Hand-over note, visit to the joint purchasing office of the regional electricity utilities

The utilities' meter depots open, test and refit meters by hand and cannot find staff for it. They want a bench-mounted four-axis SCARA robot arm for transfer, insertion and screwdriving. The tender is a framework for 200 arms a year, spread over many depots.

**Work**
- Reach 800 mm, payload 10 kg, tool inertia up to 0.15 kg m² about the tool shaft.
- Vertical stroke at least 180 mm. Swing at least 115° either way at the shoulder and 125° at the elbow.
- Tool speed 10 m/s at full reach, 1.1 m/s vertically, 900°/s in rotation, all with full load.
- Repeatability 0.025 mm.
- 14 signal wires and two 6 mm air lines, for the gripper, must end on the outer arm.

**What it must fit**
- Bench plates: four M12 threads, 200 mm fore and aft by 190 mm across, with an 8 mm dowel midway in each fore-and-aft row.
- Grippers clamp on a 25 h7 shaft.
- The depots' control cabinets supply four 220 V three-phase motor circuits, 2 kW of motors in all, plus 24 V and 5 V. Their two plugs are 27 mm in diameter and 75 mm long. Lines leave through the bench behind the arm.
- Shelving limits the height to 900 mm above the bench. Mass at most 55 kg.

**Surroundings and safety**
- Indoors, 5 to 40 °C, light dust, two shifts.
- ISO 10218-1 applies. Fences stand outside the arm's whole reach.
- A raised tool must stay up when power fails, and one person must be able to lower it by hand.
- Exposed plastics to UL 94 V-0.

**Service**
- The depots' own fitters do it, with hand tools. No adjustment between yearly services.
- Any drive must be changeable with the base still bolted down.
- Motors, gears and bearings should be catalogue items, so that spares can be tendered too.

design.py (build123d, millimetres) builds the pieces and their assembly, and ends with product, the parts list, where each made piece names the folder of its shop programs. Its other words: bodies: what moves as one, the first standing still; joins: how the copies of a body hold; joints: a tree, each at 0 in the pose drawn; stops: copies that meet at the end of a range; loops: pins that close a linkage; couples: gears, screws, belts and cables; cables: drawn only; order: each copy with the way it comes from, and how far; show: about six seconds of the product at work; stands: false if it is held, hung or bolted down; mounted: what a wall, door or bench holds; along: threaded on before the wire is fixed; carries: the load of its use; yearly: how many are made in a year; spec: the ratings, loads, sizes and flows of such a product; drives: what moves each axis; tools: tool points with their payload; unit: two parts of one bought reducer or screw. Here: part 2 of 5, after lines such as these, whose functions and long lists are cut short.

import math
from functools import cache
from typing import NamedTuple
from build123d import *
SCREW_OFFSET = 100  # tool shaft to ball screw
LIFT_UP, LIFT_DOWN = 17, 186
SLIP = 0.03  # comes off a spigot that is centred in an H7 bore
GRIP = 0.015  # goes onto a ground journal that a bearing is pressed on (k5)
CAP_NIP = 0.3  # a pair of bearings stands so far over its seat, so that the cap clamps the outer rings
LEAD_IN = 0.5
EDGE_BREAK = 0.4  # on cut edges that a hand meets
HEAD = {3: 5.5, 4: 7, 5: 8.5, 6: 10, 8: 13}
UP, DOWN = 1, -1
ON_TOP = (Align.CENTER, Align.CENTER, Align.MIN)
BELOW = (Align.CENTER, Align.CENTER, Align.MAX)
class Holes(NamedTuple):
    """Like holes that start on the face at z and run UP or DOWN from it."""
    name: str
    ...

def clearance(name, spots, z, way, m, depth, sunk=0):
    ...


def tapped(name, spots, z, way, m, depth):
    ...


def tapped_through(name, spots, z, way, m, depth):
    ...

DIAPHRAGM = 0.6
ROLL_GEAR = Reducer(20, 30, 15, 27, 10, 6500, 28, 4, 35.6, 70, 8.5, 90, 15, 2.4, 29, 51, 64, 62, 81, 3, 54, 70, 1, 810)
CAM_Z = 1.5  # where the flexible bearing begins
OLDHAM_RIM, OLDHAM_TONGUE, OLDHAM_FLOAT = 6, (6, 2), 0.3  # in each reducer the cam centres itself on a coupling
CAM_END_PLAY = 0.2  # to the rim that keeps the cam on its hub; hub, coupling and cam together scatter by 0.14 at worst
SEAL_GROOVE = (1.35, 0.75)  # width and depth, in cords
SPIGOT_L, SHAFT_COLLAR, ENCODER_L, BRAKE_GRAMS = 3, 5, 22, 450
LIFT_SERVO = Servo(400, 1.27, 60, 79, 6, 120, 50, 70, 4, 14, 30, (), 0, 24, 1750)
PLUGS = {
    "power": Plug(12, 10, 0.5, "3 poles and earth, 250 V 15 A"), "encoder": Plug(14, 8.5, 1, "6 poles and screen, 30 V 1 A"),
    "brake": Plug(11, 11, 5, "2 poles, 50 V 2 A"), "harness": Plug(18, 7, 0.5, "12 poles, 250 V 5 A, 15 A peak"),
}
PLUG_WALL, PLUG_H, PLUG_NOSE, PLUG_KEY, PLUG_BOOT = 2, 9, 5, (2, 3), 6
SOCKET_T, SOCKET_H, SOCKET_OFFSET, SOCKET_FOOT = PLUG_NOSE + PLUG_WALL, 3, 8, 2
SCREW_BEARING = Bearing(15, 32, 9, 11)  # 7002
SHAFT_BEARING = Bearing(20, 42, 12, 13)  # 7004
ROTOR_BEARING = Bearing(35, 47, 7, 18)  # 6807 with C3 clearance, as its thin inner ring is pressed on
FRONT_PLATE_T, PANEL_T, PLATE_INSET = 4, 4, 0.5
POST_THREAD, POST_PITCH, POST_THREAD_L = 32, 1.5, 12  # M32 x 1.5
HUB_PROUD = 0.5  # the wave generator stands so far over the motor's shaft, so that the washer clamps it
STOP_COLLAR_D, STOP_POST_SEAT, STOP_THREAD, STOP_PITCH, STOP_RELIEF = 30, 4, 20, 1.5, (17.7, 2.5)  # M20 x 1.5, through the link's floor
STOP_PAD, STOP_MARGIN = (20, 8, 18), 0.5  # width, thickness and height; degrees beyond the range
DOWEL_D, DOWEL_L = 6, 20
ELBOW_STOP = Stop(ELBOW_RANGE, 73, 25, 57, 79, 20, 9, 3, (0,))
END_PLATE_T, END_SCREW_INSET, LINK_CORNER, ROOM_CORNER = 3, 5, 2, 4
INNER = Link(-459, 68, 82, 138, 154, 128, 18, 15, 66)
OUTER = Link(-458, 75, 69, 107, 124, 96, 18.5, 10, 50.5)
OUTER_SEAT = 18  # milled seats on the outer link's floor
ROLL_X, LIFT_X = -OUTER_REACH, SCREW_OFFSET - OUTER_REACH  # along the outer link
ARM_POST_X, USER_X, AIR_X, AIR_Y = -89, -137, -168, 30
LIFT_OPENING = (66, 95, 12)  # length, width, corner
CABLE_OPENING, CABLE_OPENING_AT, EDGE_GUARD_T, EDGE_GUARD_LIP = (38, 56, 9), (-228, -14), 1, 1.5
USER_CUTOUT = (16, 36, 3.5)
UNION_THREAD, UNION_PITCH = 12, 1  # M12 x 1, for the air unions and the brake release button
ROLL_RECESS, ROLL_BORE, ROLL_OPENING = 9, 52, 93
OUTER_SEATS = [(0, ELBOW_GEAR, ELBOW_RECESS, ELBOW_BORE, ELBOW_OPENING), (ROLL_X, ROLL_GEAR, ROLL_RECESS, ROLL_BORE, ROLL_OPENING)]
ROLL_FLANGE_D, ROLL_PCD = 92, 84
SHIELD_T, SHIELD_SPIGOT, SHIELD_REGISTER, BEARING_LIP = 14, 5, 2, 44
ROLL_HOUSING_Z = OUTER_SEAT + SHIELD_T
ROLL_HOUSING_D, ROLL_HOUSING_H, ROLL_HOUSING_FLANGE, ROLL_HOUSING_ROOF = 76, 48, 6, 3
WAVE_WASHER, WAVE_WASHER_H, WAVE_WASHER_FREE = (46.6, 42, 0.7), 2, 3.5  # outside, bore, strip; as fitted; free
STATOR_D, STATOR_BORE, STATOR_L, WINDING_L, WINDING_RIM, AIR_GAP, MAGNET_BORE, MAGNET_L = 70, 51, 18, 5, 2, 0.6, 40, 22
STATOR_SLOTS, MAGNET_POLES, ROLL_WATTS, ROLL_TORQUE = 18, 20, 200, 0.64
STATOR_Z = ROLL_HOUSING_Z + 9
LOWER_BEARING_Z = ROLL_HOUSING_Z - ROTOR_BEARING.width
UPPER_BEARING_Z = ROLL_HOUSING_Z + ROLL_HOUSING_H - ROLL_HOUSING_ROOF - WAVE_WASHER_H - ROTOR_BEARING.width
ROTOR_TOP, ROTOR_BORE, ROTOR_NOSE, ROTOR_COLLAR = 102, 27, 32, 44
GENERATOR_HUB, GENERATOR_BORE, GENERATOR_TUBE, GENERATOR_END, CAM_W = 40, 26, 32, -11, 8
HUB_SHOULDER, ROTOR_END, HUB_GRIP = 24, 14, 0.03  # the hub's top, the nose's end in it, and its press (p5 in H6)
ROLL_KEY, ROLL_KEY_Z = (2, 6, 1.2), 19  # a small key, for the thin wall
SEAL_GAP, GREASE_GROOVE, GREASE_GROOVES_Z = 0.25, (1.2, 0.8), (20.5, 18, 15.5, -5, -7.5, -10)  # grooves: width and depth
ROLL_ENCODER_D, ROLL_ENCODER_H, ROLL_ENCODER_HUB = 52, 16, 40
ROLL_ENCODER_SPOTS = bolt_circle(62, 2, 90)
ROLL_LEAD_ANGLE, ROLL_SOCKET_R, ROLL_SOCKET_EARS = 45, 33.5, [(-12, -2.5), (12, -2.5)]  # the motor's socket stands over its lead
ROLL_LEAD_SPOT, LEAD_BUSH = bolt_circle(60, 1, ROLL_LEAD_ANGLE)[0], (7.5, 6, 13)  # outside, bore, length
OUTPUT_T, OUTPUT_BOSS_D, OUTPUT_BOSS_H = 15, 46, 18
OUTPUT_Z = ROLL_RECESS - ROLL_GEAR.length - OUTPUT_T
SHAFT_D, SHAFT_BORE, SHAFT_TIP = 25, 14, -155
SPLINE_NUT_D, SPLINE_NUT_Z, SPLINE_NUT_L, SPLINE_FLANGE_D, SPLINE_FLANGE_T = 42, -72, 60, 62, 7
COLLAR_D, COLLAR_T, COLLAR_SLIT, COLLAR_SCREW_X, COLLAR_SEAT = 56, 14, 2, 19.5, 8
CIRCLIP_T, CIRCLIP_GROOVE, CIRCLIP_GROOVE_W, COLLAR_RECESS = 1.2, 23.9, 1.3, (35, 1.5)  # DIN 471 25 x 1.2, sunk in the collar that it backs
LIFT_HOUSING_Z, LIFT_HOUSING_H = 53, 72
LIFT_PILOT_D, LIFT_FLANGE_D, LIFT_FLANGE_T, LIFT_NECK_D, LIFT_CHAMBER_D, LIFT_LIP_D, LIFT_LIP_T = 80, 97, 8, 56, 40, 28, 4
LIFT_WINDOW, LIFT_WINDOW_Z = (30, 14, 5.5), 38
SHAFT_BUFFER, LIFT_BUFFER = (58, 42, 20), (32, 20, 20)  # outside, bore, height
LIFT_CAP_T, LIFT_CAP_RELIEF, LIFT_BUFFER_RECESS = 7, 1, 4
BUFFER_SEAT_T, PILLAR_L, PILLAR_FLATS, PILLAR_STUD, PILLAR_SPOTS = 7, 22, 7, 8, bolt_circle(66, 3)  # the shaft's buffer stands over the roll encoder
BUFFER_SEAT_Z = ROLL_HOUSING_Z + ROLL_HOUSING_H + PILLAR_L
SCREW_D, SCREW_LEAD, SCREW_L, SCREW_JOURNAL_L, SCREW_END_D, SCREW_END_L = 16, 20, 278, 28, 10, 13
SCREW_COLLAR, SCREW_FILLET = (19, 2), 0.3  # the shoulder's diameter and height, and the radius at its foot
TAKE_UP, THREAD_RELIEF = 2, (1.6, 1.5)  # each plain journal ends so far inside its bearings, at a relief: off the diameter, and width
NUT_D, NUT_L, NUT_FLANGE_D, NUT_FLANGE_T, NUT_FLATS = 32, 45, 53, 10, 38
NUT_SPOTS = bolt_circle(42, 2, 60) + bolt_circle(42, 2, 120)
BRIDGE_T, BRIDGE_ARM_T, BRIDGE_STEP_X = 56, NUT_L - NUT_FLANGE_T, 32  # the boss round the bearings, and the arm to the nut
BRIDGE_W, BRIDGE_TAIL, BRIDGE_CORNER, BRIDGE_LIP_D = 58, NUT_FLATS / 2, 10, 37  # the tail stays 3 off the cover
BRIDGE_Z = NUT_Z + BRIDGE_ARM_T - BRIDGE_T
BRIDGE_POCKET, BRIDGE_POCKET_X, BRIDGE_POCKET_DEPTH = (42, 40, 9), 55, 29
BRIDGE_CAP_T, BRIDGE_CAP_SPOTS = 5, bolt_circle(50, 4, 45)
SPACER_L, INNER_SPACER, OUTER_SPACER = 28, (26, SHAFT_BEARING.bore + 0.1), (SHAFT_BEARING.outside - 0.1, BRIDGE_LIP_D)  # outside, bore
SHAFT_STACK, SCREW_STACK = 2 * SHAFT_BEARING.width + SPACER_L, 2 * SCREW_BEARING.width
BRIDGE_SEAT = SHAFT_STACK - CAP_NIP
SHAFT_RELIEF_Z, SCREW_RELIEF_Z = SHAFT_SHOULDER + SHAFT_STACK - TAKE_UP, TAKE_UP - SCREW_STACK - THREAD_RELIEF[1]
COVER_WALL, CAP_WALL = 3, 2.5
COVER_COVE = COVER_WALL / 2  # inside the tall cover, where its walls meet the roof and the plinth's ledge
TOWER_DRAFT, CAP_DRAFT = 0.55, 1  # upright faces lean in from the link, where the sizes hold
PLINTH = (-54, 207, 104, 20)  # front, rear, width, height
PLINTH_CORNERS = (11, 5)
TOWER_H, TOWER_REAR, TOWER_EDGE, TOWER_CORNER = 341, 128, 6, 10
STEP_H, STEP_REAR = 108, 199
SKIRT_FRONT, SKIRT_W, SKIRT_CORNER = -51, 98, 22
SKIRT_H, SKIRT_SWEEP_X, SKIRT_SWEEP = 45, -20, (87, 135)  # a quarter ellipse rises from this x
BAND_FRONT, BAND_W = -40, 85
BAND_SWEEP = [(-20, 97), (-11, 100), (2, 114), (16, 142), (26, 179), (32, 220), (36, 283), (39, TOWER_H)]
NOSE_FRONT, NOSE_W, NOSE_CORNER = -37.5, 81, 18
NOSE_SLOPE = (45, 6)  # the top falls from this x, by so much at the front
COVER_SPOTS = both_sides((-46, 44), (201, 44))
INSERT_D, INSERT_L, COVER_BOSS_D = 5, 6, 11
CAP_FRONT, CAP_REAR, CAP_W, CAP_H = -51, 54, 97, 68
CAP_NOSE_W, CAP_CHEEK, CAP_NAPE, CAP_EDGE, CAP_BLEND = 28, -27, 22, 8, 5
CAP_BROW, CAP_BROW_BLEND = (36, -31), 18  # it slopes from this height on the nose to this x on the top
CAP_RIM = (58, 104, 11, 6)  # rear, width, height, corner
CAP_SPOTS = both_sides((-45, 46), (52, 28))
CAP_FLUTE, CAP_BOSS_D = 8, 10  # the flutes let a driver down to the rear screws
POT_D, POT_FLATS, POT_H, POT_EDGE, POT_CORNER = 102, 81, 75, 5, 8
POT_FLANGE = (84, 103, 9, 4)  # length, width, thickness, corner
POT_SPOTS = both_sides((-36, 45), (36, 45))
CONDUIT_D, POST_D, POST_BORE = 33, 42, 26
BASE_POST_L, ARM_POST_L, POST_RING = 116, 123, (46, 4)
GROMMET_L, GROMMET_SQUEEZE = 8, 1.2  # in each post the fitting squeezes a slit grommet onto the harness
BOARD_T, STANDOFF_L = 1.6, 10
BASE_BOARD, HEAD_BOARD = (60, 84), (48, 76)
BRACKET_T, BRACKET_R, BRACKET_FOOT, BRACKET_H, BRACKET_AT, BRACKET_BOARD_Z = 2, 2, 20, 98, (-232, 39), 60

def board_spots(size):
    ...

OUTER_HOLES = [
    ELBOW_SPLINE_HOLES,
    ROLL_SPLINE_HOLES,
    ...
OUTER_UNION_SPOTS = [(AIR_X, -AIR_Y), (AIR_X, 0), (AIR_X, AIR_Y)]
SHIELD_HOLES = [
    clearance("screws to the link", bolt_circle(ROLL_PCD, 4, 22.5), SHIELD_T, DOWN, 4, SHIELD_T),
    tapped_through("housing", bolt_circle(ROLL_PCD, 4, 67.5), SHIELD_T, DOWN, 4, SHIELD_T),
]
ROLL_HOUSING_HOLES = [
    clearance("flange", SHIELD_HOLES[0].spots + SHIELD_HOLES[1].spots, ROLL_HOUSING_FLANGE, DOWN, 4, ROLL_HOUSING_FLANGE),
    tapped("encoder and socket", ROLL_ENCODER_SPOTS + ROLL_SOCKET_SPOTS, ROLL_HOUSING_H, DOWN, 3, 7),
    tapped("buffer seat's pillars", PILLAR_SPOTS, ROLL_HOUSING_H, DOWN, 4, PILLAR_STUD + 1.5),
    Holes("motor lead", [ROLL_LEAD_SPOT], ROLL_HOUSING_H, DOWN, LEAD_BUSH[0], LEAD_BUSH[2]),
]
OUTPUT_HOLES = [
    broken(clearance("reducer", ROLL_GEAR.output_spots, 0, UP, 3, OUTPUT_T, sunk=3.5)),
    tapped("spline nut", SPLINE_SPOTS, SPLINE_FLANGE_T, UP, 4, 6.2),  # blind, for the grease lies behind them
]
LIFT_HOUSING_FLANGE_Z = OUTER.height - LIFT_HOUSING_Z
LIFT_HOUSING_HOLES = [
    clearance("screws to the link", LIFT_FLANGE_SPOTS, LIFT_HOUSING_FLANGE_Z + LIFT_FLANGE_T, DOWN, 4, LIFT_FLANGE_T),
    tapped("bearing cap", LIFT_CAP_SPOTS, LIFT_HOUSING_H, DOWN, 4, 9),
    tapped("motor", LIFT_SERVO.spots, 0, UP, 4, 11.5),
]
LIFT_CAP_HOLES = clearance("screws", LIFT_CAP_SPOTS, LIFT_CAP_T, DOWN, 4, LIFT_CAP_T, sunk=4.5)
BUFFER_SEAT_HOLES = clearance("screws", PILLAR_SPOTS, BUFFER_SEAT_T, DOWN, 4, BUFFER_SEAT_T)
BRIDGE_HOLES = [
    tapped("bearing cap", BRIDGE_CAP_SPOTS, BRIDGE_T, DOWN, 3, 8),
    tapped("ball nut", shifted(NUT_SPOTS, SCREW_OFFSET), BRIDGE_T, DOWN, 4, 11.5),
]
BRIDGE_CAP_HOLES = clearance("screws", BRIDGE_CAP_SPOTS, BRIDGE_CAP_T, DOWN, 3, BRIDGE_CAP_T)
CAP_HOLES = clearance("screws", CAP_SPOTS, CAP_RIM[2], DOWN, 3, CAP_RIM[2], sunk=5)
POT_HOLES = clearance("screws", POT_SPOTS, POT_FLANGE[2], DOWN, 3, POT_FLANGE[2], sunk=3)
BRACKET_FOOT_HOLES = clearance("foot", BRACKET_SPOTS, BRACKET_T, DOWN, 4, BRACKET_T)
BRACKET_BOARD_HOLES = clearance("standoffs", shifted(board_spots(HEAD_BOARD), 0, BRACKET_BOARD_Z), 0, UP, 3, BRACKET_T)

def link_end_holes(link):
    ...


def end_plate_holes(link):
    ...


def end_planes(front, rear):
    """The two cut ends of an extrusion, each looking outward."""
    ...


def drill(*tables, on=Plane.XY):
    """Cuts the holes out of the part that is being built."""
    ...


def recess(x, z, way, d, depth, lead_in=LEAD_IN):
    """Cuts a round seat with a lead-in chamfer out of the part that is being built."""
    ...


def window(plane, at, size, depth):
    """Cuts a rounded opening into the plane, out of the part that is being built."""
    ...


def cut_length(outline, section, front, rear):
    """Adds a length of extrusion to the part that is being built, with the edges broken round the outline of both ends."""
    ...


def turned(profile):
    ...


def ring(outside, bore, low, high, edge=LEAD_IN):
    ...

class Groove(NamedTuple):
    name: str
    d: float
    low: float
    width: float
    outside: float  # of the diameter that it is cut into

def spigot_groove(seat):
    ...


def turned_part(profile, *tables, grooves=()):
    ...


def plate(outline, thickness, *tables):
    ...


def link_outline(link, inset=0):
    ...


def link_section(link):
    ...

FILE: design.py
def make_outer_link():
    top, underside = Plane.XY.offset(OUTER.height), Plane(origin=(0, 0, 0), x_dir=(1, 0, 0), z_dir=(0, 0, -1))
    with BuildPart() as link:
        cut_length(link_outline(OUTER), link_section(OUTER), OUTER.front, OUTER.rear)
        for x, gear, depth, bore, opening in OUTER_SEATS:
            recess(x, 0, UP, gear.spline_d, depth)
            recess(x, OUTER.height, DOWN, opening, OUTER.height - OUTER_SEAT)
            recess(x, OUTER_SEAT, DOWN, bore, OUTER_SEAT - depth)
        recess(-ELBOW_STOP.post_r, 0, UP, STOP_COLLAR_D, STOP_POST_SEAT)
        recess(LIFT_X, OUTER.height, DOWN, LIFT_PILOT_D, OUTER.roof)
        recess(ARM_POST_X, OUTER.height, DOWN, POST_THREAD, OUTER.roof, lead_in=0)
        window(underside, (LIFT_X, 0), LIFT_OPENING, OUTER.floor + ROOM_CORNER)
        window(top, CABLE_OPENING_AT, CABLE_OPENING, OUTER.roof)
        window(top, (USER_X, 0), USER_CUTOUT, OUTER.roof)
        drill(*OUTER_HOLES, Holes("unions", OUTER_UNION_SPOTS, OUTER.height, DOWN, UNION_THREAD, OUTER.roof))
        for end in end_planes(OUTER.front, OUTER.rear):
            drill(link_end_holes(OUTER), on=end)
    return link.part


def make_inner_end_plate():
    return plate(link_outline(INNER, PLATE_INSET), END_PLATE_T, end_plate_holes(INNER))


def make_outer_end_plate():
    return plate(link_outline(OUTER, PLATE_INSET), END_PLATE_T, end_plate_holes(OUTER))


# ------------------------------------------------------------------ roll axis
SHIELD_TOP = SHIELD_T + SHIELD_REGISTER
SHIELD_BORE, SHIELD_BEARING_Z = GENERATOR_HUB + 2 * SEAL_GAP, LOWER_BEARING_Z - OUTER_SEAT
SHIELD = [
    (SHIELD_BORE, -SHIELD_SPIGOT, LEAD_IN), (ROLL_BORE - SLIP, -SHIELD_SPIGOT, LEAD_IN), (ROLL_BORE - SLIP, 0), (ROLL_FLANGE_D, 0, LEAD_IN),
    (ROLL_FLANGE_D, SHIELD_T, LEAD_IN), (STATOR_D - SLIP, SHIELD_T), (STATOR_D - SLIP, SHIELD_TOP, LEAD_IN), (ROTOR_BEARING.outside, SHIELD_TOP, LEAD_IN),
    (ROTOR_BEARING.outside, SHIELD_BEARING_Z), (BEARING_LIP, SHIELD_BEARING_Z), (BEARING_LIP, SHIELD_BEARING_Z - 1), (SHIELD_BORE, SHIELD_BEARING_Z - 1),
]
STATOR_SHOULDER, UPPER_SEAT = STATOR_Z + STATOR_L - ROLL_HOUSING_Z, UPPER_BEARING_Z - ROLL_HOUSING_Z - 1
ROLL_HOUSING = [
    (STATOR_D, 0, LEAD_IN), (ROLL_FLANGE_D, 0, LEAD_IN), (ROLL_FLANGE_D, ROLL_HOUSING_FLANGE, LEAD_IN), (ROLL_HOUSING_D, ROLL_HOUSING_FLANGE),
    (ROLL_HOUSING_D, ROLL_HOUSING_H, 1), (BEARING_LIP, ROLL_HOUSING_H, LEAD_IN), (BEARING_LIP, ROLL_HOUSING_H - ROLL_HOUSING_ROOF),
    (ROTOR_BEARING.outside, ROLL_HOUSING_H - ROLL_HOUSING_ROOF), (ROTOR_BEARING.outside, UPPER_SEAT, LEAD_IN),
    (STATOR_D - WINDING_RIM, UPPER_SEAT), (STATOR_D - WINDING_RIM, STATOR_SHOULDER), (STATOR_D, STATOR_SHOULDER),
]
MAGNET_Z = STATOR_Z - (MAGNET_L - STATOR_L) / 2
JOURNAL, NOSE, ENCODER_SEAT, JOURNAL_TOP = ROTOR_BEARING.bore + GRIP, ROTOR_NOSE + HUB_GRIP, ROTOR_NOSE - SLIP, ROLL_HOUSING_Z + ROLL_HOUSING_H + 1
GRINDING_RELIEF, GRINDING_RELIEF_W = 0.4, 1.6
ROTOR_GROOVES = [Groove("grinding relief", d - GRINDING_RELIEF, low, GRINDING_RELIEF_W, d) for d, low in (
    (ROTOR_NOSE, HUB_SHOULDER - GRINDING_RELIEF_W), (ROTOR_BEARING.bore, ROLL_HOUSING_Z - GRINDING_RELIEF_W), (ROTOR_BEARING.bore, UPPER_BEARING_Z))]
OUTPUT_PILOT_Z, OUTPUT_TOP = OUTPUT_T + ROLL_GEAR.pilot_depth, OUTPUT_T + OUTPUT_BOSS_H
DAM_BORE, DAM_Z = GENERATOR_TUBE + 2 * SEAL_GAP, GENERATOR_END - OUTPUT_Z
OUTPUT_FLANGE = [
    (SPLINE_FLANGE_D + 0.5, 0, LEAD_IN), (ROLL_GEAR.outer_d, 0, LEAD_IN), (ROLL_GEAR.outer_d, OUTPUT_T, EDGE_BREAK), (ROLL_GEAR.pilot_d - SLIP, OUTPUT_T),
    (ROLL_GEAR.pilot_d - SLIP, OUTPUT_PILOT_Z, 0.3), (OUTPUT_BOSS_D, OUTPUT_PILOT_Z), (OUTPUT_BOSS_D, OUTPUT_TOP, LEAD_IN),
    (DAM_BORE, OUTPUT_TOP, LEAD_IN), (DAM_BORE, DAM_Z), (SPLINE_NUT_D, DAM_Z), (SPLINE_NUT_D, SPLINE_FLANGE_T, LEAD_IN), (SPLINE_FLANGE_D + 0.5, SPLINE_FLANGE_T),
]
COLLAR = [
    (COLLAR_RECESS[0], 0), (COLLAR_D, 0, 1), (COLLAR_D, COLLAR_T, 1), (SHAFT_D, COLLAR_T, LEAD_IN), (SHAFT_D, COLLAR_RECESS[1], 0.2), COLLAR_RECESS,
]
COLLAR_SCREW_SPOT = [(COLLAR_SCREW_X, COLLAR_T / 2)]  # on Plane.XZ, whose z looks toward -y
COLLAR_HOLES = [
    clearance("clamp screw", COLLAR_SCREW_SPOT, COLLAR_D / 2, DOWN, 5, COLLAR_D / 2, sunk=COLLAR_D / 2 - COLLAR_SEAT),
    tapped_through("clamp screw", COLLAR_SCREW_SPOT, 0, DOWN, 5, 23),
]


def rotor_shaft_profile(stock=0):
    """stock: what the lathe leaves a side on the nose and the journals, for grinding."""
    nose, journal, edge, abutment = NOSE + 2 * stock, JOURNAL + 2 * stock, LEAD_IN + stock, ROTOR_BEARING.bore + 3
    return [(ROTOR_BORE, ROTOR_END, LEAD_IN), (nose, ROTOR_END, edge), (nose, HUB_SHOULDER), (journal, HUB_SHOULDER, edge), (journal, ROLL_HOUSING_Z),
            (MAGNET_BORE - SLIP, ROLL_HOUSING_Z, 1), (MAGNET_BORE - SLIP, MAGNET_Z + MAGNET_L), (ROTOR_COLLAR, MAGNET_Z + MAGNET_L, LEAD_IN),
            (ROTOR_COLLAR, UPPER_BEARING_Z - 3, LEAD_IN), (abutment, UPPER_BEARING_Z - 3), (abutment, UPPER_BEARING_Z), (journal, UPPER_BEARING_Z),
            (journal, JOURNAL_TOP, edge), (ENCODER_SEAT, JOURNAL_TOP), (ENCODER_SEAT, ROTOR_TOP, LEAD_IN), (ROTOR_BORE, ROTOR_TOP, LEAD_IN)]


def keyway(shaft, z, key):
    """Cuts a DIN 6885 keyway into the +x side of the shaft that is being built."""
    with BuildSketch(Plane.YZ.offset(shaft / 2 - key[2])) as slot:
        with Locations((0, z)):
            SlotOverall(key[1], key[0], rotation=90)
    extrude(slot.sketch, amount=key[0], mode=Mode.SUBTRACT)


def make_roll_end_shield():
    return turned_part(SHIELD, *SHIELD_HOLES, grooves=[spigot_groove(ROLL_BORE)])


def make_roll_motor_housing():
    return turned_part(ROLL_HOUSING, *ROLL_HOUSING_HOLES)


def make_roll_rotor_shaft():
    with BuildPart() as shaft:
        add(turned_part(rotor_shaft_profile(), grooves=ROTOR_GROOVES))
        keyway(ROTOR_NOSE, ROLL_KEY_Z, ROLL_KEY)
    return shaft.part


def make_roll_output_flange():
    return turned_part(OUTPUT_FLANGE, *OUTPUT_HOLES)


def make_stop_collar():
    with BuildPart() as collar:
        revolve(turned(COLLAR), axis=Axis.Z)
        Box(COLLAR_D, COLLAR_SLIT, COLLAR_T, align=(Align.MIN, Align.CENTER, Align.MIN), mode=Mode.SUBTRACT)
        drill(*COLLAR_HOLES, on=Plane.XZ)
    return collar.part


# ------------------------------------------------------------------ lift axis
LIFT_BEARING_Z, LIFT_FLANGE_TOP = LIFT_HOUSING_H + CAP_NIP - SCREW_STACK, LIFT_HOUSING_FLANGE_Z + LIFT_FLANGE_T
LIFT_HOUSING = [
    (LIFT_SERVO.spigot, 0, LEAD_IN), (LIFT_PILOT_D - SLIP, 0, 1), (LIFT_PILOT_D - SLIP, LIFT_HOUSING_FLANGE_Z), (LIFT_FLANGE_D, LIFT_HOUSING_FLANGE_Z, LEAD_IN),
    (LIFT_FLANGE_D, LIFT_FLANGE_TOP, LEAD_IN), (LIFT_NECK_D, LIFT_FLANGE_TOP), (LIFT_NECK_D, LIFT_HOUSING_H, LEAD_IN),
    (SCREW_BEARING.outside, LIFT_HOUSING_H, LEAD_IN), (SCREW_BEARING.outside, LIFT_BEARING_Z), (LIFT_LIP_D, LIFT_BEARING_Z), (LIFT_LIP_D, LIFT_BEARING_Z - LIFT_LIP_T),
    (LIFT_CHAMBER_D, LIFT_BEARING_Z - LIFT_LIP_T), (LIFT_CHAMBER_D, SPIGOT_L + 1), (LIFT_SERVO.spigot, SPIGOT_L + 1),
]
LIFT_CAP = [
    (LIFT_LIP_D, 0, LEAD_IN), (LIFT_NECK_D, 0, LEAD_IN), (LIFT_NECK_D, LIFT_CAP_T, LEAD_IN), (LIFT_BUFFER[0] + 0.5, LIFT_CAP_T),
    (LIFT_BUFFER[0] + 0.5, LIFT_CAP_T - LIFT_BUFFER_RECESS), (LIFT_BUFFER[1] + 1, LIFT_CAP_T - LIFT_BUFFER_RECESS), (LIFT_BUFFER[1] + 1, LIFT_CAP_RELIEF), (LIFT_LIP_D, LIFT_CAP_RELIEF),
]
BUFFER_SEAT_FLOOR = BRIDGE_Z - LIFT_DOWN - SHAFT_BUFFER[2] - BUFFER_SEAT_Z
BUFFER_SEAT = [
    (SHAFT_BUFFER[1], 0, LEAD_IN), (ROLL_HOUSING_D, 0, LEAD_IN), (ROLL_HOUSING_D, BUFFER_SEAT_T, LEAD_IN), (SHAFT_BUFFER[0] + 0.2, BUFFER_SEAT_T, 0.3),
    (SHAFT_BUFFER[0] + 0.2, BUFFER_SEAT_FLOOR), (SHAFT_BUFFER[1], BUFFER_SEAT_FLOOR),
]
BRIDGE_CAP = ring(BRIDGE_W, BRIDGE_LIP_D, 0, BRIDGE_CAP_T)


def make_lift_housing():
    with BuildPart() as housing:
        revolve(turned(LIFT_HOUSING), axis=Axis.Z)
        drill(*LIFT_HOUSING_HOLES)
        window(Plane.YZ.offset(LIFT_NECK_D / 2), (0, LIFT_WINDOW_Z), LIFT_WINDOW, LIFT_NECK_D / 2)  # for the coupling's upper screw
    return housing.part


def make_lift_bearing_cap():
    return turned_part(LIFT_CAP, LIFT_CAP_HOLES)


def make_buffer_seat():
    return turned_part(BUFFER_SEAT, BUFFER_SEAT_HOLES)


def bridge_outline():
    with BuildSketch() as outline:
        Rectangle(SCREW_OFFSET + BRIDGE_TAIL, BRIDGE_W, align=(Align.MIN, Align.CENTER))
        fillet(outline.vertices().group_by(Axis.X)[-1], BRIDGE_CORNER)
        Circle(BRIDGE_W / 2)
    return outline.sketch


def make_bridge():
    with BuildPart() as bridge:
        extrude(bridge_outline(), amount=BRIDGE_T)
        with Locations((BRIDGE_STEP_X, 0)):
            Box(SCREW_OFFSET, BRIDGE_W, BRIDGE_T - BRIDGE_ARM_T, align=(Align.MIN, Align.CENTER, Align.MIN), mode=Mode.SUBTRACT)
        recess(0, BRIDGE_T, DOWN, SHAFT_BEARING.outside, BRIDGE_SEAT)
        recess(0, 0, UP, BRIDGE_LIP_D, BRIDGE_T)
        recess(SCREW_OFFSET, BRIDGE_T, DOWN, NUT_D, BRIDGE_ARM_T)
        window(Plane.XY.offset(BRIDGE_T), (BRIDGE_POCKET_X, 0), BRIDGE_POCKET, BRIDGE_POCKET_DEPTH)
        drill(*BRIDGE_HOLES)
    return bridge.part


def make_bridge_bearing_cap():
    return turned_part(BRIDGE_CAP, BRIDGE_CAP_HOLES)


def spacer_profile(size, stock=0):
    """stock: what the lathe leaves on each face, for grinding."""
    return ring(*size, -stock, SPACER_L + stock, 0.3 + stock)


def make_inner_spacer():
    return turned_part(spacer_profile(INNER_SPACER))


def make_outer_spacer():
    return turned_part(spacer_profile(OUTER_SPACER))


# ------------------------------------------------------------------ covers
def lean(z, draft=TOWER_DRAFT):
    return z * math.tan(math.radians(draft))


def cover_layer(front, rear, width, corner, height, t, rear_corner=0):
    """A drafted layer of the tall cover with round front corners, drawn in by t."""
    with BuildPart() as layer:
        with BuildSketch(Plane.XY.offset(-t)) as plan:
            with Locations((front + t, 0)):
                Rectangle(rear - front - 2 * t, width - 2 * t, align=(Align.MIN, Align.CENTER))
            fillet(plan.vertices().group_by(Axis.X)[0], corner - t)
            if rear_corner:
                fillet(plan.vertices().group_by(Axis.X)[-1], rear_corner - t)
        extrude(amount=height, taper=TOWER_DRAFT)
    return layer.part


def flank_edges(part):
    """The edges round the two flat sides, but for those on the link."""
    flanks = [face for face in part.faces().filter_by(GeomType.PLANE) if abs(face.normal_at().Y) > 0.99]
    return [edge for face in flanks for edge in face.edges() if edge.center().Z > 1]


def tower_skirt(t):
    """The widest layer: a low skirt at the front that sweeps up into the tower's back, with the step behind it."""
    (wide, high), top, step = SKIRT_SWEEP, TOWER_H - t, STEP_H - t
    with BuildPart() as skirt:
        with BuildSketch(Plane.XZ) as side:
            with BuildLine():
                sweep = EllipticalCenterArc((SKIRT_SWEEP_X, SKIRT_H + high), wide + t, high + t, start_angle=270, arc_size=89)
                crease = sweep @ 1 + (sweep % 1) * (top - (sweep @ 1).Y) / (sweep % 1).Y
                Polyline(sweep @ 1, crease, (TOWER_REAR - t - lean(top), top), (TOWER_REAR - t - lean(step), step), (STEP_REAR - t - lean(step), step),
                         (STEP_REAR - t - lean(-t), -t), (SKIRT_FRONT - 1, -t), (SKIRT_FRONT - 1, SKIRT_H - t), sweep @ 0)
            make_face()
            fillet([v for v in side.vertices() if v.Y > top - 1 or (v.X > TOWER_REAR and v.Y > 0)], TOWER_CORNER - t)
            fillet(side.vertices().sort_by_distance((TOWER_REAR - t, step))[0], TOWER_CORNER + t)
        extrude(side.sketch, amount=SKIRT_W, both=True)
        add(cover_layer(SKIRT_FRONT, STEP_REAR + 5, SKIRT_W, SKIRT_CORNER, TOWER_H + 1, t), mode=Mode.INTERSECT)
        fillet([edge for edge in flank_edges(skirt) if edge.center().X > SKIRT_SWEEP_X], TOWER_EDGE - t)
    return skirt.part


def tower_form(t):
    """The tall cover's outside above its plinth (t = 0), or the room in it (t = its wall)."""
    sweep, back, top = [(x + t, z - t) for x, z in BAND_SWEEP], TOWER_REAR - 2 * TOWER_CORNER, TOWER_H - t
    with BuildPart() as form:
        with BuildSketch(Plane.XZ) as band:
            with BuildLine():
                Spline(*sweep)
                Polyline(sweep[-1], (back, top), (back, -t), (BAND_FRONT - 1, -t), (BAND_FRONT - 1, sweep[0][1]), sweep[0])
            make_face()
        extrude(band.sketch, amount=BAND_W, both=True)
        add(cover_layer(BAND_FRONT, back, BAND_W, NOSE_CORNER + 2, TOWER_H + 1, t), mode=Mode.INTERSECT)
        add(cover_layer(NOSE_FRONT, back - 1, NOSE_W, NOSE_CORNER, TOWER_H, t))
        with BuildSketch(Plane.XZ) as slope:
            Polygon((NOSE_SLOPE[0], top), (PLINTH[0], top), (PLINTH[0], top - NOSE_SLOPE[1]), align=None)
        extrude(slope.sketch, amount=BAND_W, both=True, mode=Mode.SUBTRACT)
        if t:
            walls = form.faces().filter_by(lambda face: abs(face.normal_at().Z) < 0.5)
            fillet(walls.edges().filter_by_position(Axis.Z, top - NOSE_SLOPE[1], TOWER_H), COVER_COVE)
        add(tower_skirt(t))
    return form.part


def tower_plinth(t):
    front, rear, width, height = PLINTH
    with BuildPart() as plinth:
        add(cover_layer(front, rear, width, PLINTH_CORNERS[0], height, t, PLINTH_CORNERS[1]))
        if t:
            fillet(plinth.faces().sort_by(Axis.Z)[-1].edges(), COVER_COVE)
    return plinth.part


def joined(*forms):
    with BuildPart() as whole:
        add(forms)
    return whole.part


def tall_cover_outside():
    return joined(tower_form(0), tower_plinth(0))


def bosses(spots, d, height):
    """Adds screw bosses that hang from a rim's ceiling down to the link, to the part that is being built."""
    with Locations(*spots):
        Cone(d / 2 - lean(height, CAP_DRAFT), d / 2, height, align=ON_TOP)


def cored(holes):
    """Cuts counterbored holes with the draft of their pins out of the part that is being built."""
    with Locations(*[(x, y, holes.z) for x, y in holes.spots]):
        for d, depth in ((holes.d, holes.depth), (holes.counterbore, holes.counterbore_depth)):
            Cone(d / 2, d / 2 + lean(depth, CAP_DRAFT), depth, align=BELOW, mode=Mode.SUBTRACT)


def make_tall_cover():
    with BuildPart() as cover:
        add(tall_cover_outside())
        add(tower_plinth(COVER_WALL), mode=Mode.SUBTRACT)
        bosses(COVER_SPOTS, COVER_BOSS_D, PLINTH[3] - 1)
        add(tower_form(COVER_WALL), mode=Mode.SUBTRACT)
        with Locations(*COVER_SPOTS):
            Cylinder(INSERT_D / 2, INSERT_L, align=ON_TOP, mode=Mode.SUBTRACT)
            Cone(INSERT_D / 2, INSERT_D / 2 - 0.4, PLINTH[3] - COVER_WALL, align=ON_TOP, mode=Mode.SUBTRACT)
    return cover.part

def cap_form(t):
    """The elbow cap's outside above its rim (t = 0), or the room in it."""
    front, rear, top, inward = CAP_FRONT + t, CAP_REAR - t, CAP_H - t, lean(CAP_H, CAP_DRAFT)
    nose, cheek = Vector(front, CAP_NOSE_W / 2 - t / 3), Vector(CAP_CHEEK + t / 2, CAP_W / 2 - t)
    brow = [(CAP_BROW[1] + t / 2, top), (front + lean(CAP_BROW[0], CAP_DRAFT), CAP_BROW[0] - t / 3)]
    with BuildPart() as form:
        with BuildSketch(Plane.XZ) as side:
            Polygon((front, -t), (rear, -t), (rear - inward, top), *brow, align=None)
            fillet([side.vertices().sort_by_distance(corner)[0] for corner in brow], CAP_BROW_BLEND - t)
            fillet(side.vertices().sort_by_distance((rear, top))[0], CAP_NAPE - t)
        extrude(amount=CAP_W, both=True)
        with BuildSketch(Plane.XY.offset(-t)):
            Rectangle(2 * CAP_W, CAP_W - 2 * t)
        extrude(amount=CAP_H + 1, taper=CAP_DRAFT, mode=Mode.INTERSECT)
        fillet(flank_edges(form), CAP_EDGE - t)
        tip, heel = nose - (cheek - nose) / 4, cheek + (cheek - nose) / 4
        with BuildSketch(Plane.XY.offset(-t)):
            Polygon((tip.X, -tip.Y), (heel.X, -heel.Y), (CAP_W, -heel.Y), (CAP_W, heel.Y), heel, tip, align=None)
        extrude(amount=CAP_H + 1, taper=CAP_DRAFT, mode=Mode.INTERSECT)
        cheeks = form.faces().filter_by(GeomType.PLANE).filter_by(lambda face: min(-face.normal_at().X, abs(face.normal_at().Y)) > 0.3)
        fillet(cheeks.edges().filter_by(lambda edge: edge.center().Z > 1), CAP_BLEND - t)
        with BuildSketch(Plane.XY.offset(CAP_H)):
            with Locations(*[(x + CAP_FLUTE, y) for x, y in CAP_SPOTS if x > 0]):
                SlotCenterToCenter(2 * CAP_FLUTE, CAP_FLUTE + 2 * (t + inward))
        extrude(amount=-CAP_H - t - 1, taper=CAP_DRAFT, mode=Mode.SUBTRACT)
    return form.part


def rim(x, size, t):
    """The low rim of a small cover: length, width, height and corner, drawn in by t."""
    length, width, height, corner = size
    with BuildPart() as form:
        with BuildSketch(Plane.XY.offset(-t)):
            with Locations((x, 0)):
                RectangleRounded(length - 2 * t, width - 2 * t, corner - t)
        extrude(amount=height, taper=CAP_DRAFT)
    return form.part


def cap_rim(t):
    return rim((CAP_FRONT - 1 + CAP_RIM[0]) / 2, (CAP_RIM[0] - CAP_FRONT + 1, *CAP_RIM[1:]), t)


def elbow_cap_outside():
    return joined(cap_form(0), cap_rim(0))


def make_elbow_cap():
    with BuildPart() as cap:
        add(elbow_cap_outside())
        add(cap_rim(CAP_WALL), mode=Mode.SUBTRACT)
        bosses(CAP_SPOTS, CAP_BOSS_D, CAP_RIM[2] - 1)
        add(cap_form(CAP_WALL), mode=Mode.SUBTRACT)
        cored(CAP_HOLES)
    return cap.part


def pot_form(t):
    """The lift motor cover's outside beyond its flange (t = 0), or the room in it. It is drawn standing on its mouth."""
    with BuildPart() as form:
        with BuildSketch(Plane.XY.offset(-t)) as plan:
            Circle(POT_D / 2 - t)
            Rectangle(POT_FLATS - 2 * t, 2 * POT_D, mode=Mode.INTERSECT)
            fillet(plan.vertices().filter_by(lambda v: abs(v.Y) > 1), POT_CORNER - t)
        extrude(amount=POT_H, taper=CAP_DRAFT)
        fillet(form.faces().sort_by(Axis.Z)[-1].edges(), POT_EDGE - t)
    return form.part


def lift_motor_cover_outside():
    return joined(pot_form(0), rim(0, POT_FLANGE, 0))


def make_lift_motor_cover():
    with BuildPart() as cover:
        add(lift_motor_cover_outside())
        add(rim(0, POT_FLANGE, CAP_WALL), mode=Mode.SUBTRACT)
        bosses(POT_SPOTS, CAP_BOSS_D, POT_FLANGE[2] - 1)
        add(pot_form(CAP_WALL), mode=Mode.SUBTRACT)
        cored(POT_HOLES)
    return cover.part


# ------------------------------------------------------------------ conduit posts, bracket and boards
POST_RELIEF = (POST_THREAD - 2.4, 3)  # diameter and width, behind the thread
POST_SOCKET_THREAD, POST_SOCKET_L = POST_THREAD_L + 2.5, POST_THREAD_L + GROMMET_L - GROMMET_SQUEEZE


def post_profile(length, threaded=True):
    """Before it is threaded, the spigot has no relief and the socket has its core size."""
    core, (relief, relief_w) = POST_THREAD - POST_PITCH, POST_RELIEF
    neck = [(POST_THREAD, -relief_w), (relief, -relief_w), (relief, 0)] if threaded else [(POST_THREAD, 0)]
    mouth = ([(POST_THREAD, length, LEAD_IN), (POST_THREAD, length - POST_SOCKET_THREAD), (core, length - POST_SOCKET_THREAD)] if threaded
             else [(core, length, LEAD_IN + POST_PITCH / 2)])
    return [(POST_BORE, -POST_THREAD_L, LEAD_IN), (POST_THREAD, -POST_THREAD_L, 1), *neck, (POST_D, 0, LEAD_IN), (POST_D, length, LEAD_IN), *mouth,
            (core, length - POST_SOCKET_L), (POST_BORE, length - POST_SOCKET_L)]


POST_RING_PROFILE = [(POST_THREAD + 0.5, 0, 0.3), (POST_RING[0], 0, 0.3), (POST_RING[0], POST_RING[1], 2), (POST_THREAD + 0.5, POST_RING[1], 0.3)]


def make_base_conduit_post():
    return turned_part(post_profile(BASE_POST_L))


def make_arm_conduit_post():
    return turned_part(post_profile(ARM_POST_L))


def make_post_ring():
    return turned_part(POST_RING_PROFILE)


def make_board_bracket():
    """An angle; its origin lies under the heel, and the foot points to -y."""
    with BuildPart() as bracket:
        with BuildSketch(Plane.YZ):
            Polygon((0, 0), (0, BRACKET_H), (-BRACKET_T, BRACKET_H), (-BRACKET_T, BRACKET_T), (-BRACKET_FOOT, BRACKET_T), (-BRACKET_FOOT, 0), align=None)
            fillet(vertices().sort_by_distance((-BRACKET_T, BRACKET_T))[0], BRACKET_R)
            fillet(vertices().sort_by_distance((0, 0))[0], BRACKET_R + BRACKET_T)
        extrude(amount=HEAD_BOARD[0] / 2, both=True)
        tips = bracket.edges().filter_by(Axis.Y).group_by(Axis.Z)[-1] + bracket.edges().filter_by(Axis.Z).group_by(Axis.Y)[0]
        fillet(tips, BRACKET_R)
        drill(BRACKET_FOOT_HOLES)
        drill(BRACKET_BOARD_HOLES, on=Plane.XZ)
    return bracket.part


def board_blank(size):
    with BuildSketch() as outline:
        Rectangle(*size)
    return plate(outline.sketch, BOARD_T, Holes("screws M3", board_spots(size), BOARD_T, DOWN, 3.2, BOARD_T))


def make_base_board():
    return board_blank(BASE_BOARD)


def make_head_board():
    return board_blank(HEAD_BOARD)


# ------------------------------------------------------------------ bought: strain wave reducers
RACE_PLAY = 0.05


def seal_groove(gear, bore, z, way):
    mean, width, depth = bore + gear.cord, SEAL_GROOVE[0] * gear.cord, SEAL_GROOVE[1] * gear.cord
    return [(mean - width, z), (mean + width, z), (mean + width, z + way * depth), (mean - width, z + way * depth)]


def roller_vee(gear, d):
    """The crossed rollers' track, as three corners of a section."""
    middle, half = gear.ring_z + gear.ring_w * 0.6, gear.ring_w / 6
    return [(d, middle - half), (d + 2 * half, middle), (d, middle + half)]


def inner_ring_holes(gear):
    return tapped("circular spline", gear.spline_spots, gear.spline_w, UP, gear.m, 2.8 * gear.m)


def outer_ring_holes(gear):
    if gear is ROLL_GEAR:
        return tapped("output flange", gear.output_spots, gear.ring_z + gear.ring_w, DOWN, gear.m, 3 * gear.m)
    return clearance("link", gear.output_spots, gear.ring_z, UP, gear.m, gear.ring_w, sunk=gear.m)


def make_circular_spline(gear):
    with BuildPart() as spline:
        revolve(turned(ring(gear.spline_d - SLIP, gear.pitch_d + 1.2, 0, gear.spline_w, 0.3)), axis=Axis.Z)
        revolve(turned(seal_groove(gear, gear.spline_seal, 0, UP)), axis=Axis.Z, mode=Mode.SUBTRACT)
        drill(clearance("screws", gear.spline_spots, 0, UP, gear.m, gear.spline_w))
    return spline.part


def make_reducer_inner_ring(gear):
    bore, top = gear.pitch_d + 3, gear.length - gear.rim_w - 1
    return turned_part([(bore, gear.spline_w), (gear.spline_d, gear.spline_w, 0.3), *roller_vee(gear, gear.spline_d), (gear.spline_d, top), (bore, top, 2)], inner_ring_holes(gear))


def make_reducer_outer_ring(gear):
    bore, top = gear.spline_d + 2 * RACE_PLAY, gear.ring_z + gear.ring_w
    return turned_part([(bore, gear.ring_z), *roller_vee(gear, bore), (bore, top), (gear.outer_d, top), (gear.outer_d, gear.ring_z, LEAD_IN)], outer_ring_holes(gear))


def make_flexspline(gear):
    bore, teeth, wall, rim = gear.pitch_d - 0.8, gear.pitch_d + 1.1, gear.pitch_d + 0.4, gear.length - gear.rim_w
    hat = [(bore, 1), (teeth, 1), (teeth, gear.spline_w), (wall, gear.spline_w + 2), (wall, rim), (gear.outer_d, rim), (gear.outer_d, gear.length),
           (gear.pilot_d, gear.length, 0.3), (gear.pilot_d, rim + DIAPHRAGM), (bore, rim + DIAPHRAGM)]
    with BuildPart() as spline:
        revolve(turned(hat), axis=Axis.Z)
        revolve(turned(seal_groove(gear, gear.rim_seal, gear.length, DOWN)), axis=Axis.Z, mode=Mode.SUBTRACT)
        drill(clearance("screws", gear.output_spots, rim, UP, gear.m, gear.rim_w))
    return spline.part


def flexible_bearing(gear, high):
    """The section of the thin ball bearing, from the cam's lower edge round to its upper edge."""
    outside, race = gear.pitch_d - 0.9, gear.size / 7
    lower = [(gear.cam_d + race, CAM_Z), (gear.cam_d + race, CAM_Z + 1), (outside - race, CAM_Z + 1), (outside - race, CAM_Z), (outside, CAM_Z, 0.3)]
    return lower + [(d, high + CAM_Z - z, *edge) for d, z, *edge in reversed(lower)]


def hub_keyway(shaft, key, low, high):
    """Cuts a keyway into the +x side of the hub that is being built."""
    with Locations((0, 0, low)):
        Box(shaft / 2 + key[0] - key[2] + 0.2, key[0], high - low, align=(Align.MIN, Align.CENTER, Align.MIN), mode=Mode.SUBTRACT)


def oldham_sizes(gear):
    """The coupling's outside and bore, and the top of the cam's web."""
    return min(gear.hub_d + 2 * OLDHAM_RIM, gear.cam_d), gear.hub_d + 2 * OLDHAM_FLOAT, gear.spline_w - 3


def tongues(gear, z, turn, mode=Mode.ADD):
    """Adds a pair of the coupling's tongues to the part that is being built, or cuts their slots."""
    (outside, bore, _), play = oldham_sizes(gear), SLIP * (mode == Mode.SUBTRACT)
    with BuildSketch(Plane.XY.offset(z)) as pair:
        Circle(outside / 2 + play)
        Circle(bore / 2 - play, mode=Mode.SUBTRACT)
        Rectangle(2 * outside, OLDHAM_TONGUE[0] + play, rotation=turn, mode=Mode.INTERSECT)
    extrude(pair.sketch, amount=OLDHAM_TONGUE[1], mode=mode)


def make_wave_generator(gear):
    """The cam with its bearing; it floats round the hub."""
    (_, bore, web), high = oldham_sizes(gear), gear.spline_w - 1
    with BuildPart() as cam:
        revolve(turned([(bore, CAM_Z), *flexible_bearing(gear, high), (gear.cam_d - 6, high), (gear.cam_d - 6, web), (bore, web)]), axis=Axis.Z)
        tongues(gear, CAM_Z - OLDHAM_TONGUE[1], 90)
    return cam.part


def make_oldham_ring(gear):
    with BuildPart() as coupling:
        revolve(turned(ring(*oldham_sizes(gear)[:2], CAM_Z - gear.oldham_t, CAM_Z, 0.3)), axis=Axis.Z)
        tongues(gear, CAM_Z - gear.oldham_t, 0, Mode.SUBTRACT)
        tongues(gear, CAM_Z - OLDHAM_TONGUE[1], 90, Mode.SUBTRACT)
    return coupling.part


def make_generator_hub(gear, servo, standoff):
    """On a motor whose face lies so far from the circular spline."""
    (outside, _, web), low, high, face = oldham_sizes(gear), SHAFT_COLLAR - standoff, servo.shaft_l + HUB_PROUD - standoff, CAM_Z - gear.oldham_t
    with BuildPart() as hub:
        revolve(turned([(servo.shaft, low, LEAD_IN), (gear.hub_d, low, LEAD_IN), (gear.hub_d, face - 4), (outside, face - 4, LEAD_IN), (outside, face), (gear.hub_d, face),
                        (gear.hub_d, web + CAM_END_PLAY), (gear.hub_d + 5, web + CAM_END_PLAY), (gear.hub_d + 5, high, 0.3), (servo.shaft, high)]), axis=Axis.Z)
        tongues(gear, face, 0)
        hub_keyway(servo.shaft, servo.key, low, high)
    return hub.part


def make_roll_wave_generator():
    """The cam with its bearing; it floats round the hub's sleeve."""
    bore, high = oldham_sizes(ROLL_GEAR)[1], CAM_Z + CAM_W
    with BuildPart() as cam:
        revolve(turned([(bore, CAM_Z), *flexible_bearing(ROLL_GEAR, high), (bore, high)]), axis=Axis.Z)
        tongues(ROLL_GEAR, CAM_Z - OLDHAM_TONGUE[1], 90)
    return cam.part


def make_roll_generator_hub():
    """It lies as the reducer does, hub down."""
    top, floor, end = (ROLL_RECESS - z for z in (HUB_SHOULDER, ROTOR_END - 0.5, GENERATOR_END))
    sleeve, face, shoulder, (width, depth) = ROLL_GEAR.hub_d, CAM_Z - ROLL_GEAR.oldham_t, CAM_Z + CAM_W + CAM_END_PLAY, GREASE_GROOVE
    section = [(ROTOR_NOSE, top, LEAD_IN), (GENERATOR_HUB, top, LEAD_IN), (GENERATOR_HUB, face, LEAD_IN), (sleeve, face), (sleeve, shoulder), (GENERATOR_TUBE, shoulder),
               (GENERATOR_TUBE, end, LEAD_IN), (GENERATOR_BORE, end, LEAD_IN), (GENERATOR_BORE, floor), (ROTOR_NOSE, floor)]
    lands = [(GENERATOR_HUB if z > ROLL_RECESS else GENERATOR_TUBE, ROLL_RECESS - z - width) for z in GREASE_GROOVES_Z]
    with BuildPart() as hub:
        add(turned_part(section, grooves=[Groove("grease groove", d - 2 * depth, low, width, d) for d, low in lands]))
        tongues(ROLL_GEAR, face, 0)
        hub_keyway(ROTOR_NOSE, ROLL_KEY, top, ROLL_RECESS - ROLL_KEY_Z + ROLL_KEY[1] / 2 + 1)
    return hub.part


def make_o_ring(bore, cord):
    with BuildPart() as seal:
        Torus((bore + cord) / 2, cord / 2)
    return seal.part


def make_key(key):
    """DIN 6885 A; it stands on the floor of its keyway, which looks toward +x."""
    with BuildPart() as part:
        with BuildSketch(Plane.YZ):
            SlotOverall(key[1], key[0], rotation=90)
        extrude(amount=key[0])
    return part.part


# ------------------------------------------------------------------ bought: servo motors
def servo_section(servo):
    """The square frame, with its corners hollowed for the screws and the driver."""
    with BuildSketch() as section:
        Rectangle(servo.frame, servo.frame)
        reach = servo.pcd / 2 / math.sqrt(2) - HEAD[servo.m] / 2 - 1
        for turn in (0, 90, 180, 270):
            with Locations(Rot(0, 0, turn) * Pos(reach, reach)):
                RectangleRounded(servo.frame, servo.frame, HEAD[servo.m] / 2 + 1, align=Align.MIN, mode=Mode.SUBTRACT)
    return section.sketch


def socket_place(servo, which):
    """The mouth of a motor's socket: z looks out of it, and x toward the flange."""
    z, y, side = {"power": (14 - servo.stator_l, -SOCKET_OFFSET, 1), "encoder": (ENCODER_L / 2 - servo.length, SOCKET_OFFSET, 1),
                  "brake": (-servo.stator_l - servo.brake_l / 2, 0, -1)}[which]
    return Plane((side * (servo.frame / 2 + SOCKET_H), y, z), x_dir=(0, 0, 1), z_dir=(side, 0, 0)).location


def socket(kind, mouth, depth=SOCKET_T):
    """Adds a keyed socket to the part that is being built."""
    plug = PLUGS[kind]
    with Locations(mouth):
        Box(*plug.body, depth, align=BELOW)
    extrude(mouth * plug_section(plug), amount=-PLUG_NOSE, mode=Mode.SUBTRACT)


def plug_section(plug, tight=0):
    with BuildSketch() as section:
        RectangleRounded(plug.length + tight, plug.width + tight, plug.corner)
        with Locations((plug.length / 2, 0)):
            Rectangle(*PLUG_KEY)
    return section.sketch


def rotor_sizes(servo):
    """Diameters of the journals and the magnets, and the length of each end shield."""
    return servo.shaft + 5, servo.frame / 2, 16


def make_servo_stator(servo):
    journal, magnets, shield = rotor_sizes(servo)
    with BuildPart() as stator:
        extrude(servo_section(servo), amount=-servo.stator_l)
        with BuildSketch():
            Rectangle(servo.frame, servo.frame)
            Circle(servo.corner_d / 2, mode=Mode.INTERSECT)
        extrude(amount=-servo.flange_t)
        Cylinder((servo.spigot - SLIP) / 2, SPIGOT_L, align=ON_TOP)
        Cylinder(journal / 2 + SLIP, 2 * servo.length, mode=Mode.SUBTRACT)
        with Locations((0, 0, -shield)):
            Cylinder(magnets / 2 + AIR_GAP, servo.stator_l - 2 * shield, align=BELOW, mode=Mode.SUBTRACT)
        drill(servo_holes(servo))
        socket("power", socket_place(servo, "power"))
    return stator.part


def servo_holes(servo):
    return clearance("flange", servo.spots, -servo.flange_t, UP, servo.m, servo.flange_t)


def make_servo_brake(servo):
    with BuildPart() as brake:
        extrude(Pos(0, 0, -servo.stator_l) * servo_section(servo), amount=-servo.brake_l)
        Cylinder(rotor_sizes(servo)[0] / 2 + SLIP, 2 * servo.length, mode=Mode.SUBTRACT)
        socket("brake", socket_place(servo, "brake"))
    return brake.part


def make_servo_encoder(servo):
    with BuildPart() as encoder:
        extrude(Pos(0, 0, -servo.length) * servo_section(servo), amount=ENCODER_L)
        with Locations((0, 0, CAP_WALL - servo.length)):
            Cylinder(rotor_sizes(servo)[1] / 2 + 1, ENCODER_L, align=ON_TOP, mode=Mode.SUBTRACT)
        socket("encoder", socket_place(servo, "encoder"))
    return encoder.part


def servo_end_hole(servo):
    return tapped("end screw", [(0, 0)], servo.shaft_l, DOWN, servo.end_m, 2.5 * servo.end_m)


def make_servo_rotor(servo):
    """Shaft, magnets and the encoder's disc."""
    journal, magnets, shield = rotor_sizes(servo)
    disc, rear, front = ENCODER_L / 2 - servo.length, shield - servo.stator_l + 0.05, -shield - 0.05
    section = [(0, disc), (magnets, disc), (magnets, disc + 2), (journal, disc + 2), (journal, rear), (magnets, rear), (magnets, front), (journal, front),
               (journal, SHAFT_COLLAR), (servo.shaft, SHAFT_COLLAR), (servo.shaft, servo.shaft_l, LEAD_IN), (0, servo.shaft_l)]
    with BuildPart() as rotor:
        revolve(turned(section), axis=Axis.Z)
        if servo.key:
            keyway(servo.shaft, servo.key_z, servo.key)
            drill(servo_end_hole(servo))
    return rotor.part


def make_plug(kind):
    """The harness leaves its plug straight, and a motor's lead by a boot at the side."""
    plug = PLUGS[kind]
    with BuildPart() as part:
        Box(*plug.body, PLUG_H, align=ON_TOP)
        chamfer(part.faces().sort_by(Axis.Z)[-1].edges(), 1)
        extrude(plug_section(plug, SLIP), amount=-PLUG_NOSE)  # a push fit
        if kind != "harness":
            with Locations(Location((plug.body[0] / 2, 0, PLUG_H / 2), (0, 90, 0))):
                Cylinder(PLUG_H / 2 - 1, PLUG_BOOT, align=ON_TOP)
    return part.part


# ------------------------------------------------------------------ bought: the roll motor and its encoder
COIL_OUTSIDE, COIL_BORE = STATOR_D - 2 * WINDING_RIM, STATOR_BORE + 2.6
COIL_CIRCLE, STATOR_SLOT = (COIL_OUTSIDE + COIL_BORE) / 2, (5, 4.5)


def make_stator_stack():
    with BuildPart() as stack:
        revolve(turned(ring(STATOR_D - 2 * SLIP, STATOR_BORE, 0, STATOR_L, 0.2)), axis=Axis.Z)
        with PolarLocations(COIL_CIRCLE / 2, STATOR_SLOTS):
            Box(*STATOR_SLOT, STATOR_L, align=ON_TOP, mode=Mode.SUBTRACT)
            Box(STATOR_SLOT[0], 1.2, STATOR_L, align=(Align.MAX, Align.CENTER, Align.MIN), mode=Mode.SUBTRACT)  # slot mouths
    return stack.part


def make_stator_winding():
    with BuildPart() as winding:
        with PolarLocations(COIL_CIRCLE / 2, STATOR_SLOTS):
            Box(*STATOR_SLOT, STATOR_L, align=ON_TOP)
        for face, end in ((0, -WINDING_L), (STATOR_L, STATOR_L + WINDING_L)):
            revolve(turned([(COIL_BORE, face), (COIL_OUTSIDE, face), (COIL_OUTSIDE, end, 1.5), (COIL_BORE, end, 1.5)]), axis=Axis.Z)
    return winding.part


def make_lead_bush():
    return turned_part(ring(LEAD_BUSH[0] + 0.2, LEAD_BUSH[1], -LEAD_BUSH[2], 0, 0.2))


def make_magnet_rotor():
    outside = STATOR_BORE - 2 * AIR_GAP
    with BuildPart() as rotor:
        revolve(turned(ring(outside, MAGNET_BORE, 0, MAGNET_L, 0.2)), axis=Axis.Z)
        with PolarLocations(outside / 2, MAGNET_POLES):
            Box(5, 0.5, MAGNET_L, align=ON_TOP, mode=Mode.SUBTRACT)  # between the magnets
    return rotor.part


ENCODER_EAR_HOLES = clearance("ears", ROLL_ENCODER_SPOTS, 3, DOWN, 3, 3)
ENCODER_SET_Z = ROLL_ENCODER_H + 3
ENCODER_MOUTH = Rot(0, 0, -ROLL_LEAD_ANGLE) * Plane.YZ.location * Pos(0, ROLL_ENCODER_H / 2, ROLL_ENCODER_D / 2 + PLUG_NOSE)
ROLL_SOCKET_HOLES, ROLL_MOUTH = clearance("ears", ROLL_SOCKET_EARS, SOCKET_FOOT, DOWN, 3, SOCKET_FOOT), Pos(0, 0, SOCKET_T)


def make_roll_socket():
    with BuildPart() as part:
        with BuildSketch():
            with Locations((0, ROLL_SOCKET_EARS[1][1])):
                SlotCenterToCenter(2 * ROLL_SOCKET_EARS[1][0], 7)
        extrude(amount=SOCKET_FOOT)
        socket("power", ROLL_MOUTH)
        drill(ROLL_SOCKET_HOLES)
    return part.part


def make_roll_encoder():
    with BuildPart() as encoder:
        with BuildSketch():
            SlotCenterToCenter(2 * ROLL_ENCODER_SPOTS[0][1], 10, rotation=90)
        extrude(amount=ENCODER_EAR_HOLES.z)
        Cylinder(ROLL_ENCODER_D / 2, ROLL_ENCODER_H, align=ON_TOP)
        socket("encoder", ENCODER_MOUTH)
        Cylinder(ROLL_ENCODER_HUB / 2 + 0.3, ROLL_ENCODER_H, align=ON_TOP, mode=Mode.SUBTRACT)
        drill(ENCODER_EAR_HOLES)
    return encoder.part


ENCODER_SET_HOLE = tapped_through("set screw", [(0, ENCODER_SET_Z)], ROLL_ENCODER_HUB / 2, DOWN, 3, (ROLL_ENCODER_HUB - ROTOR_NOSE) / 2 + 0.2)


def make_roll_encoder_hub():
    with BuildPart() as hub:
        revolve(turned(ring(ROLL_ENCODER_HUB, ROTOR_NOSE, 1, ENCODER_SET_Z + 3, 0.3)), axis=Axis.Z)
        drill(ENCODER_SET_HOLE, on=Plane.YZ)
    return hub.part


# ------------------------------------------------------------------ bought: bearings, seals, screw and spline
def ball_track(bearing):
    """The balls' circle and their diameter."""
    return (bearing.bore + bearing.outside) / 2, (bearing.outside - bearing.bore) / 4


def make_bearing_outer_ring(bearing):
    circle, ball = ball_track(bearing)
    with BuildPart() as outer:
        revolve(turned(ring(bearing.outside, circle + 0.6 * ball, 0, bearing.width, 0.3)), axis=Axis.Z)
        with Locations((0, 0, bearing.width / 2)):
            Torus(circle / 2, ball / 2 + 0.02, mode=Mode.SUBTRACT)
    return outer.part


def make_bearing_inner_ring(bearing):
    """With its balls."""
    circle, ball = ball_track(bearing)
    with BuildPart() as inner:
        revolve(turned(ring(circle - 0.6 * ball, bearing.bore, 0, bearing.width, 0.3)), axis=Axis.Z)
        with Locations((0, 0, bearing.width / 2)), PolarLocations(circle / 2, bearing.balls, 180 / bearing.balls):
            Sphere(ball / 2)
    return inner.part


def make_wave_washer():
    """Three waves, as fitted."""
    (outside, bore, strip), angles = WAVE_WASHER, [math.radians(a) for a in range(0, 360, 10)]
    wave = (WAVE_WASHER_H - strip) / 2
    rims = [Edge.make_spline([(d / 2 * math.cos(a), d / 2 * math.sin(a), wave + wave * math.cos(3 * a)) for a in angles], periodic=True) for d in (bore, outside)]
    with BuildPart() as washer:
        extrude(Face.make_surface_from_curves(*rims), amount=strip, dir=(0, 0, 1))
    return washer.part


def make_dowel():
    return turned_part([(0, 0), (DOWEL_D - 0.6, 0), (DOWEL_D, 1.2), (DOWEL_D, DOWEL_L, LEAD_IN), (0, DOWEL_L)])


def make_circlip():
    inner, lug = CIRCLIP_GROOVE / 2, 4.4
    with BuildPart() as clip:
        with BuildSketch():
            with Locations((0, 0.6)):
                Circle(inner + 2.4)
            Rectangle(12, inner + lug, align=(Align.CENTER, Align.MAX))
            Circle(inner + lug, mode=Mode.INTERSECT)
            Circle(inner, mode=Mode.SUBTRACT)
            Rectangle(4.2, 2 * inner, align=(Align.CENTER, Align.MAX), mode=Mode.SUBTRACT)
            with Locations((-4, -inner - 1.6), (4, -inner - 1.6)):
                Circle(1, mode=Mode.SUBTRACT)
        extrude(amount=CIRCLIP_T)
    return clip.part


def make_stop_pad():
    with BuildPart() as pad:
        Box(*STOP_PAD, align=(Align.MAX, Align.CENTER, Align.MAX))
    return pad.part


def thread_relief(d, low):
    return Groove("thread relief", d - THREAD_RELIEF[0], low, THREAD_RELIEF[1], d)


def make_lock_nut(size):
    thread, outside, height = size
    with BuildPart() as nut:
        revolve(turned([(thread, 0), (thread + 4.5, 0), (outside, 1.5), (outside, height, LEAD_IN), (thread, height)]), axis=Axis.Z)
        with PolarLocations(outside / 2, 4):
            Box(3, 3.5, height, align=ON_TOP, mode=Mode.SUBTRACT)
    return nut.part


def make_ball_screw():
    journal, end = SCREW_BEARING.bore, -SCREW_JOURNAL_L - SCREW_END_L
    section = [(0, end), (SCREW_END_D, end, LEAD_IN), (SCREW_END_D, -SCREW_JOURNAL_L), (journal, -SCREW_JOURNAL_L, LEAD_IN), (journal, 0),
               (SCREW_COLLAR[0], 0), SCREW_COLLAR, (SCREW_D, 2 * SCREW_COLLAR[1]), (SCREW_D, SCREW_L, 1), (0, SCREW_L)]
    with BuildPart() as screw:
        add(turned_part(section, grooves=[thread_relief(journal, SCREW_RELIEF_Z)]))
        fillet(screw.edges().filter_by_position(Axis.Z, -0.1, 0.1).filter_by(GeomType.CIRCLE).sort_by(SortBy.RADIUS)[0], SCREW_FILLET)
    return screw.part


NUT_HOLES = clearance("flange", NUT_SPOTS, NUT_L, DOWN, 4, NUT_FLANGE_T, sunk=4.5)
